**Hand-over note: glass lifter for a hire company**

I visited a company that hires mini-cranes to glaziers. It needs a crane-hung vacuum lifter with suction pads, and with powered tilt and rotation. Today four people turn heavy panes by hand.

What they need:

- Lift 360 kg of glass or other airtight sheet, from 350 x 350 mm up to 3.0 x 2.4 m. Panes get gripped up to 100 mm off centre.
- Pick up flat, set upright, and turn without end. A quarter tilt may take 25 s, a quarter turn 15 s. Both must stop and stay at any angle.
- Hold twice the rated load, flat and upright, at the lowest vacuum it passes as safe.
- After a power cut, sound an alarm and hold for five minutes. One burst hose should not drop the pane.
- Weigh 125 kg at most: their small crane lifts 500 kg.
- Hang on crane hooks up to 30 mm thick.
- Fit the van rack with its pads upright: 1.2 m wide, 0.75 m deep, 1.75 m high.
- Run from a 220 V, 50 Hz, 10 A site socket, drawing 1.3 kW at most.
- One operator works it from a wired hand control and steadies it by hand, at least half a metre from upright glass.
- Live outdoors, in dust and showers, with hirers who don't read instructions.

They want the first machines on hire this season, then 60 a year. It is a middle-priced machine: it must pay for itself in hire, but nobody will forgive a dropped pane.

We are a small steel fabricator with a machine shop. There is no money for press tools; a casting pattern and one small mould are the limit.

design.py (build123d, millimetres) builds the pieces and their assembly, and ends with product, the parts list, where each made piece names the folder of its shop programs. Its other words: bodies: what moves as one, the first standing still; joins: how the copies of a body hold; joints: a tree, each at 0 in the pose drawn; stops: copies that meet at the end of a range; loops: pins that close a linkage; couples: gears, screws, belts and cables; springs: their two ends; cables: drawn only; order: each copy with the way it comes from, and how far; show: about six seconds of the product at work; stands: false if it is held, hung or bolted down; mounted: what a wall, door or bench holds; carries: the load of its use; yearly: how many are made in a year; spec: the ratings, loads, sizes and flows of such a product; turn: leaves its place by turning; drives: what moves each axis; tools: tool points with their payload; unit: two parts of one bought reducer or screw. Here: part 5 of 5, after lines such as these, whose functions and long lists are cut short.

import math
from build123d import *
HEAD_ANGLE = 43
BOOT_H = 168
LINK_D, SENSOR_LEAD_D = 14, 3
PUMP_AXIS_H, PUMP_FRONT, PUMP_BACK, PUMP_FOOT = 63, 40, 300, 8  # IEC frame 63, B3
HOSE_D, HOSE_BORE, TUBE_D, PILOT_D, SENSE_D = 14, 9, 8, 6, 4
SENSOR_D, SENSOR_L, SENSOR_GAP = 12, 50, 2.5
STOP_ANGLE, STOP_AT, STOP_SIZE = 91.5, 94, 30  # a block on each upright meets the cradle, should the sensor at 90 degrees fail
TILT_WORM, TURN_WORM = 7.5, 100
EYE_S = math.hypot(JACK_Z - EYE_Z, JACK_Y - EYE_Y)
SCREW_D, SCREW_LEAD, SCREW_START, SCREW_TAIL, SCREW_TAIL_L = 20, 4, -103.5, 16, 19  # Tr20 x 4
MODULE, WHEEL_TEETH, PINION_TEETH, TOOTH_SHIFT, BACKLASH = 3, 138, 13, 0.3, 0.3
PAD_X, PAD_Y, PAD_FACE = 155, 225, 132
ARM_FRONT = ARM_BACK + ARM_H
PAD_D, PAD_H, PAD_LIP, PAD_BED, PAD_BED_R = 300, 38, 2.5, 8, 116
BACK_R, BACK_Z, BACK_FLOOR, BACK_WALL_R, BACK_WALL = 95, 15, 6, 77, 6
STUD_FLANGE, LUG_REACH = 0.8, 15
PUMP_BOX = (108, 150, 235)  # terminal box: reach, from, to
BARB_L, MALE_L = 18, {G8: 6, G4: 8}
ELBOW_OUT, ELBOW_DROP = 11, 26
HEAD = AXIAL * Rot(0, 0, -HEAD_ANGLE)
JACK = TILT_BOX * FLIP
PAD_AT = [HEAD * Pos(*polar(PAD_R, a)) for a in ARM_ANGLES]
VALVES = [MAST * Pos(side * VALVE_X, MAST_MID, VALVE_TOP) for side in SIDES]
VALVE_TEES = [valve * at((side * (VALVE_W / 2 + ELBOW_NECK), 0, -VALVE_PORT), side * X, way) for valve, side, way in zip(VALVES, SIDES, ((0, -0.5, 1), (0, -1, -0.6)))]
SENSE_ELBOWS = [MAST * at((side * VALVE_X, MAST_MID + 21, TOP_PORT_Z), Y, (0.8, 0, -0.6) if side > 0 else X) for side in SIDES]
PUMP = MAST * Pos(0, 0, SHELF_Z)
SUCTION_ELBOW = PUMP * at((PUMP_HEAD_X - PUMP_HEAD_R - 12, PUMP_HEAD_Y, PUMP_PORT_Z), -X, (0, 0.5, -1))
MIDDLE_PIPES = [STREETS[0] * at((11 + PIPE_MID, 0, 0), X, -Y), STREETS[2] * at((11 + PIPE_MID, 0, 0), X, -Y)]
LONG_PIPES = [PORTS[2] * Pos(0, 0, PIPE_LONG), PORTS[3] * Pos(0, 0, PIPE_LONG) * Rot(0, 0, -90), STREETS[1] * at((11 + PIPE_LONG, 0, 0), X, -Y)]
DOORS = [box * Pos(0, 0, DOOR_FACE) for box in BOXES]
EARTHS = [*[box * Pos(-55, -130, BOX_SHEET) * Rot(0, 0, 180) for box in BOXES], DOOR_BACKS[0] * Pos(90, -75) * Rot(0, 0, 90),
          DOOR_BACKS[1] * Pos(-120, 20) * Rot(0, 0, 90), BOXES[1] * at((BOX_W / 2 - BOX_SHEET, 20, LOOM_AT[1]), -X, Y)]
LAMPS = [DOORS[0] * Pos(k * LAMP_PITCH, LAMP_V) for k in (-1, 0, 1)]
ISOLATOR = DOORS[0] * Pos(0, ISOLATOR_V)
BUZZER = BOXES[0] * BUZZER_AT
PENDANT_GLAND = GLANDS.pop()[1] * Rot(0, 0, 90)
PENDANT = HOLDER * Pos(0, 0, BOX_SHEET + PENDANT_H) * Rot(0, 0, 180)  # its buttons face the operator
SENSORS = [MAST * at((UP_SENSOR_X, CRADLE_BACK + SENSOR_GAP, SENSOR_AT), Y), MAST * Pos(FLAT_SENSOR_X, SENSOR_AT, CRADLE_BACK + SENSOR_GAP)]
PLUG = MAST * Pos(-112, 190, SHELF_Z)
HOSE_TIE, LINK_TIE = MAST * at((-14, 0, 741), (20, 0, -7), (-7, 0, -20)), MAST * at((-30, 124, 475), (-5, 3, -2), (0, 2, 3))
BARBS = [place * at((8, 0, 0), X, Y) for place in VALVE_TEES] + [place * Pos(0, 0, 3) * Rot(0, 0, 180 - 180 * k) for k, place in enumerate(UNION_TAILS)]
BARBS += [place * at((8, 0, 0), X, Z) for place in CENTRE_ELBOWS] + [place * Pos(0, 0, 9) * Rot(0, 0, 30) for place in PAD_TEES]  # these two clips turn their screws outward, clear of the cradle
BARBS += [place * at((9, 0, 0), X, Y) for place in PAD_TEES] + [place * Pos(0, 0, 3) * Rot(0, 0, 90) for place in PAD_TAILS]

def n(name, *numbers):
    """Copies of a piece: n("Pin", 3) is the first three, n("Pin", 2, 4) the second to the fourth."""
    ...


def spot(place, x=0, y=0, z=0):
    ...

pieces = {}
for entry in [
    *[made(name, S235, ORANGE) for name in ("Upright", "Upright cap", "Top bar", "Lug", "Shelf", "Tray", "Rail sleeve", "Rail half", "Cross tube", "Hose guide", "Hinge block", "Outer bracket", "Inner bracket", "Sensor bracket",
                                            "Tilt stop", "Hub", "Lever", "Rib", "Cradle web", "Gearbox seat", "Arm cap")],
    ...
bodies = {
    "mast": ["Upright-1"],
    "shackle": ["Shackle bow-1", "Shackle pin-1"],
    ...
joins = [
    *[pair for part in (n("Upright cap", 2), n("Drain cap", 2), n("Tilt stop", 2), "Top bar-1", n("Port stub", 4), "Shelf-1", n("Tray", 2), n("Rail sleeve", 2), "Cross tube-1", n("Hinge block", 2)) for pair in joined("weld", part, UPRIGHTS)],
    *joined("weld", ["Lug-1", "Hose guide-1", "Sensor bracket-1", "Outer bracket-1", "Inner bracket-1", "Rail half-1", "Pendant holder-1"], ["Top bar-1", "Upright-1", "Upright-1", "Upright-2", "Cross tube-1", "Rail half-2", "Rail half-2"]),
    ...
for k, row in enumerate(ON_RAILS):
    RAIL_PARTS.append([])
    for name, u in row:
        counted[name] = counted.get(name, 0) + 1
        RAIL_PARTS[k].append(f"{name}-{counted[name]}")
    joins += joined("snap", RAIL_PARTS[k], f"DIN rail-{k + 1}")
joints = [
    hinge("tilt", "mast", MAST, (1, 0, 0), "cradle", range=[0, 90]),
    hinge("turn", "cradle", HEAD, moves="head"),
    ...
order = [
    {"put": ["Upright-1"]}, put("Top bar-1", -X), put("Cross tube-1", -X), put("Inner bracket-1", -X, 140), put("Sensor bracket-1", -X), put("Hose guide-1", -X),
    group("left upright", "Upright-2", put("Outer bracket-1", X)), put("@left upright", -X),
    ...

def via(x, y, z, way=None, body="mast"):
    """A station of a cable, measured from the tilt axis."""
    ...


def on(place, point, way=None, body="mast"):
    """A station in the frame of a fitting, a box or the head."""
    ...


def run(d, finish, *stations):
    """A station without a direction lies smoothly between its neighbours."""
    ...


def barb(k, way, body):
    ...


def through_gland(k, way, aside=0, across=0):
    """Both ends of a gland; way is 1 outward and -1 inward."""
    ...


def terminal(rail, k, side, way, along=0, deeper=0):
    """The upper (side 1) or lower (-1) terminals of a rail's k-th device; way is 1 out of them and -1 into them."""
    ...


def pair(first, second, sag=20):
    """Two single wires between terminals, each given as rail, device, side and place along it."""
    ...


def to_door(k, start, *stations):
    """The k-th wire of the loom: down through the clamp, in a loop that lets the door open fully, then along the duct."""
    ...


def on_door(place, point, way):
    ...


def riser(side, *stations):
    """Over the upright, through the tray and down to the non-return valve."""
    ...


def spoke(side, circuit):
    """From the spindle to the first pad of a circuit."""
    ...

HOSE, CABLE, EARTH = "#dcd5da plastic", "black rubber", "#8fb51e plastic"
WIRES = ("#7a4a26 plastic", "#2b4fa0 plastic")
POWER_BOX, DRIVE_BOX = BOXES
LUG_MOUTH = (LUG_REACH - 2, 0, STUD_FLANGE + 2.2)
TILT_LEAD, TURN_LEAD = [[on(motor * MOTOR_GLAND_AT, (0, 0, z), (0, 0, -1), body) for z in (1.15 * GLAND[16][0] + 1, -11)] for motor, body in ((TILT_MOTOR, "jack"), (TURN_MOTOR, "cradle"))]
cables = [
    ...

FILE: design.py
    run(HOSE_D, HOSE, barb(2, 1, "mast"), on(HOSE_TIE, (HOSE_D, 0, 0), (0, 0, 1)), via(24, -2, 710), via(70, -8, 675), via(86, 0, 615), via(90, 32, 550, (0, 0.2, -1)), via(88, 45, 500), via(87, 95, 340), via(93, 124, 213, (0, 0.15, -1)),
        via(27, 126, -136, (-0.85, -0.15, -0.5), "cradle"), via(-3, 122, -144, (-1, -0.2, 0), "cradle"), via(-52, 107, -95, (0, -0.1, 1), "cradle"), barb(3, -1, "cradle")),
    run(HOSE_D, HOSE, *spoke(1, 0)),
    run(HOSE_D, HOSE, *spoke(-1, 1)),
    run(HOSE_D, HOSE, barb(7, 1, "pad 1"), via(240, -23, 212, body="head"), via(192, -23, 262, body="head"), barb(11, -1, "pad 2")),
    run(HOSE_D, HOSE, barb(8, 1, "pad 3"), via(-232, -23, -200, body="head"), via(-185, -23, -255, body="head"), barb(12, -1, "pad 4")),
    # Suction tubes: pump, block, the two reserves
    run(TUBE_D, CABLE, on(SUCTION_ELBOW, (20, 0, 0), (1, 0, 0)), via(-77, 91, 666, (0.3, -0.65, -0.75)), on(MIDDLE_PIPES[0], (19, 0, 0), (-1, 0, 0))),
    run(TUBE_D, CABLE, *riser(1, on(LONG_PIPES[1], (19, 0, 0), (1, 0, 0)), via(88, 100, 635), via(86, 128, 725))),
    run(TUBE_D, CABLE, *riser(-1, on(MIDDLE_PIPES[1], (19, 0, 0), (1, 0, 0)), via(-84, 14, 648), via(-98, 70, 708))),
    # Sense tubes: each reserve to its pump switch, each pair of pads to its alarm switch
    run(SENSE_D, CABLE, on(SENSE_ELBOWS[0], (20, 0, 0), (1, 0, 0)), via(100, 112, 810), via(100, 170, 735), *through_gland(0, -1, -2.4, -2.4), on(POWER_BOX, (108, 130, 62)), terminal(0, 5, 1, -1)),
    run(SENSE_D, CABLE, on(SENSE_ELBOWS[1], (20, 0, 0), (1, 0, 0)), via(0, 125, 850), via(45, 200, 735), *through_gland(0, -1, 2.4, -2.4), on(POWER_BOX, (82, 136, 72)), terminal(0, 4, 1, -1)),
    run(SENSE_D, CABLE, on(VALVE_TEES[0], (-20, 0, 0), (-1, 0, 0)), via(100, 105, 722), via(104, 185, 698), *through_gland(0, -1, -2.4, 2.4), on(POWER_BOX, (55, 126, 72)), terminal(0, 3, 1, -1)),
    run(SENSE_D, CABLE, on(VALVE_TEES[1], (-20, 0, 0), (-1, 0, 0)), via(-72, 128, 800), via(-5, 165, 785), via(52, 208, 715), *through_gland(0, -1, 2.4, 2.4), on(POWER_BOX, (25, 128, 82)), terminal(0, 2, 1, -1)),
    # Valves, pump and mains
    run(5, CABLE, on(VALVES[1], (0, 29, 0), (0, 0, 1)), via(-25, 110, 878), via(60, 122, 880), via(111, 150, 820), via(140, 153, 682), via(112, 170, 612), *through_gland(1, -1, -2.7, -2.55), on(POWER_BOX, (6, 2, 74)), terminal(1, 0, 1, -1, 32)),
    run(5, CABLE, on(VALVES[0], (0, 29, 0), (0, 0, 1)), via(78, 118, 866), via(108, 145, 820), via(140, 146, 682), via(112, 163, 608), *through_gland(1, -1, -2.7, 2.55), on(POWER_BOX, (-2, -4, 70)), terminal(1, 0, 1, -1, 25)),
    run(7, CABLE, on(PUMP, (PUMP_BOX[0] - 30, PUMP_BOX[2] - 14, PUMP_AXIS_H + 10), (0, 1, 0)), via(82, 242, 616), via(96, 248, 599), *through_gland(1, -1, 2.7), on(POWER_BOX, (75, 8, 60)), terminal(1, 1, 1, -1)),
    run(8, CABLE, on(PLUG, (0, 48, 13), (0, 1, 0)), via(-95, 276, 597), via(-66, 240, 668), via(0, 225, 692), via(52, 240, 672), via(74, 282, 610), via(68, 286, 535), via(85, 200, 515), via(108, 140, 440), via(165, 140, 372), via(235, 150, 358),
        via(290, 186, 364), *through_gland(3, -1), on(POWER_BOX, (-12, -121, 62), (-0.85, 0, -0.5)), on(POWER_BOX, (-44, -122, 43), (-0.85, 0, -0.5)), terminal(1, 0, -1, -1, -16)),
    # Link, sensors, motors and pendant
    run(LINK_D, CABLE, terminal(1, 0, -1, 1, 22), on(POWER_BOX, (28, -145, 44), (1, 0, 0.35)), *through_gland(2, 1), via(74, 198, 456), via(32, 125, 482), on(LINK_TIE, (0, 0, 0), (0, 0, 1)), via(-88, 208, 448), *through_gland(5, -1),
        on(DRIVE_BOX, (-71, -142, 58)), terminal(3, 0, -1, -1, 5)),
    *[run(SENSOR_LEAD_D, CABLE, on(sensor, (0, 0, SENSOR_L), (0, 0, 1)), via(x, 72, 110), via(x, 66, 220), via(x - 6, 55, 420), via(45, 82, 500 + lift), on(LINK_TIE, (LINK_D / 2 + SENSOR_LEAD_D, aside, 0), (0, 0, 1)), via(-100, 205, 478 + lift),
          *through_gland(4, -1, aside), on(DRIVE_BOX, (-105, -118, 62 + lift)), terminal(3, 0, -1, -1, lift - 48)) for sensor, x, lift, aside in zip(SENSORS, (72, 77), (0, 4), (-1.5, 1.5))],
    run(9, CABLE, terminal(2, 2, -1, 1), on(DRIVE_BOX, (-92, -6, 50), (-1, 0, 0.2)), on(DRIVE_BOX, (-138, -58, 62), (0, -1, 0)), *through_gland(7, 1), via(-176, 225, 310),
        via(-115, 308, 296, (1, 0.25, 0), "jack"), *TILT_LEAD),
    run(9, CABLE, terminal(2, 4, -1, 1, 0, 15), on(DRIVE_BOX, (15, 2, 18), (-1, 0, 0)), on(DRIVE_BOX, (-92, 2, 20), (-1, 0, 0)), on(DRIVE_BOX, (-138, -50, 28), (0, -1, 0)), *through_gland(6, 1), via(-196, 150, 270), via(-221, 144, 170, (0, 0, -1)),
        via(-80, 146, -220, (0.4, 0.1, -1), "cradle"), *TURN_LEAD),
    run(10, CABLE, on(PENDANT_GLAND, (ELBOW_DROP, 0, ELBOW_OUT), (1, 0, 0)), via(-484, 230, 370), via(-440, 345, 290), via(-310, 455, 290), via(-215, 490, 400),
        on(PENDANT, (100, 0, BOOT_H), (0, 0, 1)), on(PENDANT, (50, 0, BOOT_H + 60), (-1, 0, 0)), on(PENDANT, (0, 0, BOOT_H), (0, 0, -1))),
    run(10, CABLE, on(PENDANT_GLAND, (0, 0, ELBOW_OUT), (0, 0, -1)), on(PENDANT_GLAND, (0, 0, -12), (0, 0, -1)), on(DRIVE_BOX, (85, -92, 112)), on(DRIVE_BOX, (25, -135, 72)), terminal(3, 0, -1, -1, 30)),
    # Power box: the main switch lies between the mains terminals and the breaker
    *[to_door(k, terminal(1, 0, 1, 1, -20 + 4 * k), on_door(DOORS[0], (u - 12, 3 * k - 6, -15), (1, 0, 0)), on_door(DOORS[0], (u, -16, -22), (0, -1, -0.4)), on_door(ISOLATOR, (u, 27, -28), (0, -1, -0.4))) for k, u in enumerate((-16, -2))],
    *[to_door(k + 2, terminal(0, 0, -1, 1, 4 + 4 * k), on_door(DOORS[0], (u - 12, 3 * k, -15), (1, 0, 0)), on_door(DOORS[0], (u, -16, -22), (0, -1, -0.4)), on_door(ISOLATOR, (u - 6, 27, -28), (0, -1, -0.4))) for k, u in enumerate((12, 26))],
    *[to_door(k + 4, terminal(1, 0, 1, 1, -12 + 4 * k, 6), on_door(DOORS[0], (u - 12, 0, -19 - k), (1, 0, 0)), on_door(DOORS[0], (u, 16, -21), (0, 1, -0.2)), on_door(LAMPS[k // 2], (10 * (k % 2) - 5, -6.5, -37), (0, 1, 0)))
      for k, u in enumerate((-86, -72, -2, 12, 66, 76))],
    *[run(2.5, colour, terminal(1, 0, 1, 1, -62, deeper), on(POWER_BOX, (-132, 0, 50 - deeper)), on(BUZZER, (-24, -deeper, 12), (1, 0, 0))) for colour, deeper in zip((*WIRES, CABLE), (0, 4, 8))],
    *pair((0, 0, 1, 0), (0, 1, 1, 0)), *pair((0, 1, -1, 12), (1, 0, 1, 12)), *pair((0, 2, -1, -6), (1, 0, 1, 42)), *pair((0, 3, -1, -6), (1, 0, 1, 62)), *pair((0, 4, -1, -6), (1, 1, 1, 12)), *pair((0, 4, -1, 8), (0, 5, -1, 0)),
    *pair((1, 0, -1, 62), (1, 1, -1, -12)), *pair((1, 1, -1, 12), (1, 2, -1, -12)), *pair((1, 0, -1, 52), (1, 2, -1, 12), 36),
    # Drive box: motor breakers, reversing pairs, valve relays
    *pair((3, 0, -1, 62), (3, 1, -1, -8)), *pair((3, 1, -1, 8), (3, 2, -1, 0)), *pair((3, 1, 1, -12), (2, 3, -1, 14)), *pair((3, 2, 1, 12), (2, 5, -1, 14)),
    *pair((2, 2, 1, 0), (2, 3, 1, 0)), *pair((2, 4, 1, 0), (2, 5, 1, 0)), *pair((3, 0, 1, -58), (2, 0, -1, 0)), *pair((3, 0, 1, -40), (2, 1, -1, 0)),
    # Earth bonds, from the terminals to a stud of each box and each door
    *[run(3, EARTH, terminal(rail, 0, -1, 1, -60), on(stud, (LUG_REACH + 30, -6, 11)), on(stud, LUG_MOUTH, (-1, 0, 0))) for rail, stud in zip((1, 3), EARTHS)],
    {**to_door(10, terminal(1, 0, 1, 1, -27), on_door(DOORS[0], (-92, -22, -20), (0.1, -1, 0.2)), on_door(EARTHS[2], LUG_MOUTH, (-1, 0, 0))), "finish": EARTH},
    run(3, EARTH, on(EARTHS[4], LUG_MOUTH, (1, 0, 0)), on(DRIVE_BOX, (132, 110, 138), (-0.4, 0, 1)), on(EARTHS[3], LUG_MOUTH, (-1, 0, 0), "drive door")),
]

# Each circuit passes through its own channel of union and spindle, and from a pad's hose through its stem to its mouth.
flows = [
    *[{"of": "air", "bar": 0.7, "in": spot(BARBS[2 + k], z=BARB_L - 2), "out": spot(BARBS[4 + k], z=BARB_L - 2), "bore": 4} for k in (0, 1)],
    *[{"of": "air", "bar": 0.7, "in": spot(BARBS[k], z=BARB_L - 2), "out": spot(place, z=PAD_FACE - BACK_Z - 2), "bore": 4} for k, place in zip((8, 10, 9, 11), PAD_AT)],
]

product = {
    "name": "Four-pad vacuum lifter with powered tilt and rotation",
    "yearly": 60,
    "pieces": pieces,
    "bodies": bodies,
    "joins": joins,
    "joints": joints,
    "loops": [{"between": ["jack screw", "cradle"], "at": spot(JACK, z=EYE_S), "axis": [1, 0, 0]}],
    "couples": [
        {"follows": "pinion", "drive": "turn", "ratio": -WHEEL_TEETH / PINION_TEETH, "between": ["Pinion-1", "Gear rim-1"]},
        {"follows": "turn rotor", "drive": "pinion", "ratio": TURN_WORM, "between": ["Turn rotor-1", "Turn worm wheel-1"], "unit": True},
        {"follows": "jack nut", "drive": "jack screw", "ratio": -360 / SCREW_LEAD, "between": ["Lead nut-1", "Lead screw-1"], "unit": True},
        {"follows": "tilt rotor", "drive": "jack nut", "ratio": TILT_WORM, "between": ["Tilt rotor-1", "Tilt worm wheel-1"], "unit": True},
    ],
    # Tilt: 2.56 N m x 7.5 x 0.87 on a Tr20x4 screw (efficiency 0.33) pulls 8.6 kN on an arm of 106 mm or more.
    # Turn: 1.73 N m x 100 x 0.5 x 138 / 13 x 0.95. Screw and worm lock themselves at rest, and the brakes keep them from creeping.
    # The turn brake is set light: it stops a 3 x 2.4 m pane in 0.14 s, with 500 N m at most.
    "drives": [
        {"joint": "tilt", "by": ["Tilt motor-1", "Tilt rotor-1"], "rated": 910, "peak": 1550, "speed": 5, "brake": True},
        {"joint": "turn", "by": ["Turn motor-1", "Turn rotor-1"], "rated": 850, "peak": 1300, "speed": 7.8, "brake": True},
    ],
    "tools": [{"on": "Spindle-1", "at": spot(HEAD, z=PAD_FACE), "payload_kg": 360}],
    "springs": [{"copy": f"Pad spring-{k + 1}", "from": ["head", spot(place, z=ARM_FRONT)], "to": [f"pad {k + 1}", spot(place, z=PAD_FACE - PAD_H)]} for k, place in enumerate(PAD_AT)],
    "stops": [{"joint": f"pad {k}", "at": 0, "between": [f"Pad stem-{k}", f"Stem guide-{k}"]} for k in range(1, 5)] + [{"joint": "tilt", "at": STOP_ANGLE, "between": ["Cradle plate-1", "Tilt stop-1"]}],
    "cables": cables,
    "order": order,
    "show": [{"move": {"turn": HEAD_ANGLE}, "seconds": 0.8}, {"move": {"tilt": 90}, "seconds": 1.8}, {"move": {"turn": HEAD_ANGLE + 90}, "seconds": 1}, {"move": {"tilt": 0}, "seconds": 1.8}, {"move": {"turn": 360}, "seconds": 2}],
    "carries": [{"on": n("Pad back", 4), "newtons": 3530}],
    "stands": False,
    "mounted": ["Lug-1"],  # the crane's hook holds the shackle, and the mast swings under it
    "spec": {"grams": 110000, "volts": 220, "watts": 1300, "flows": flows},
}
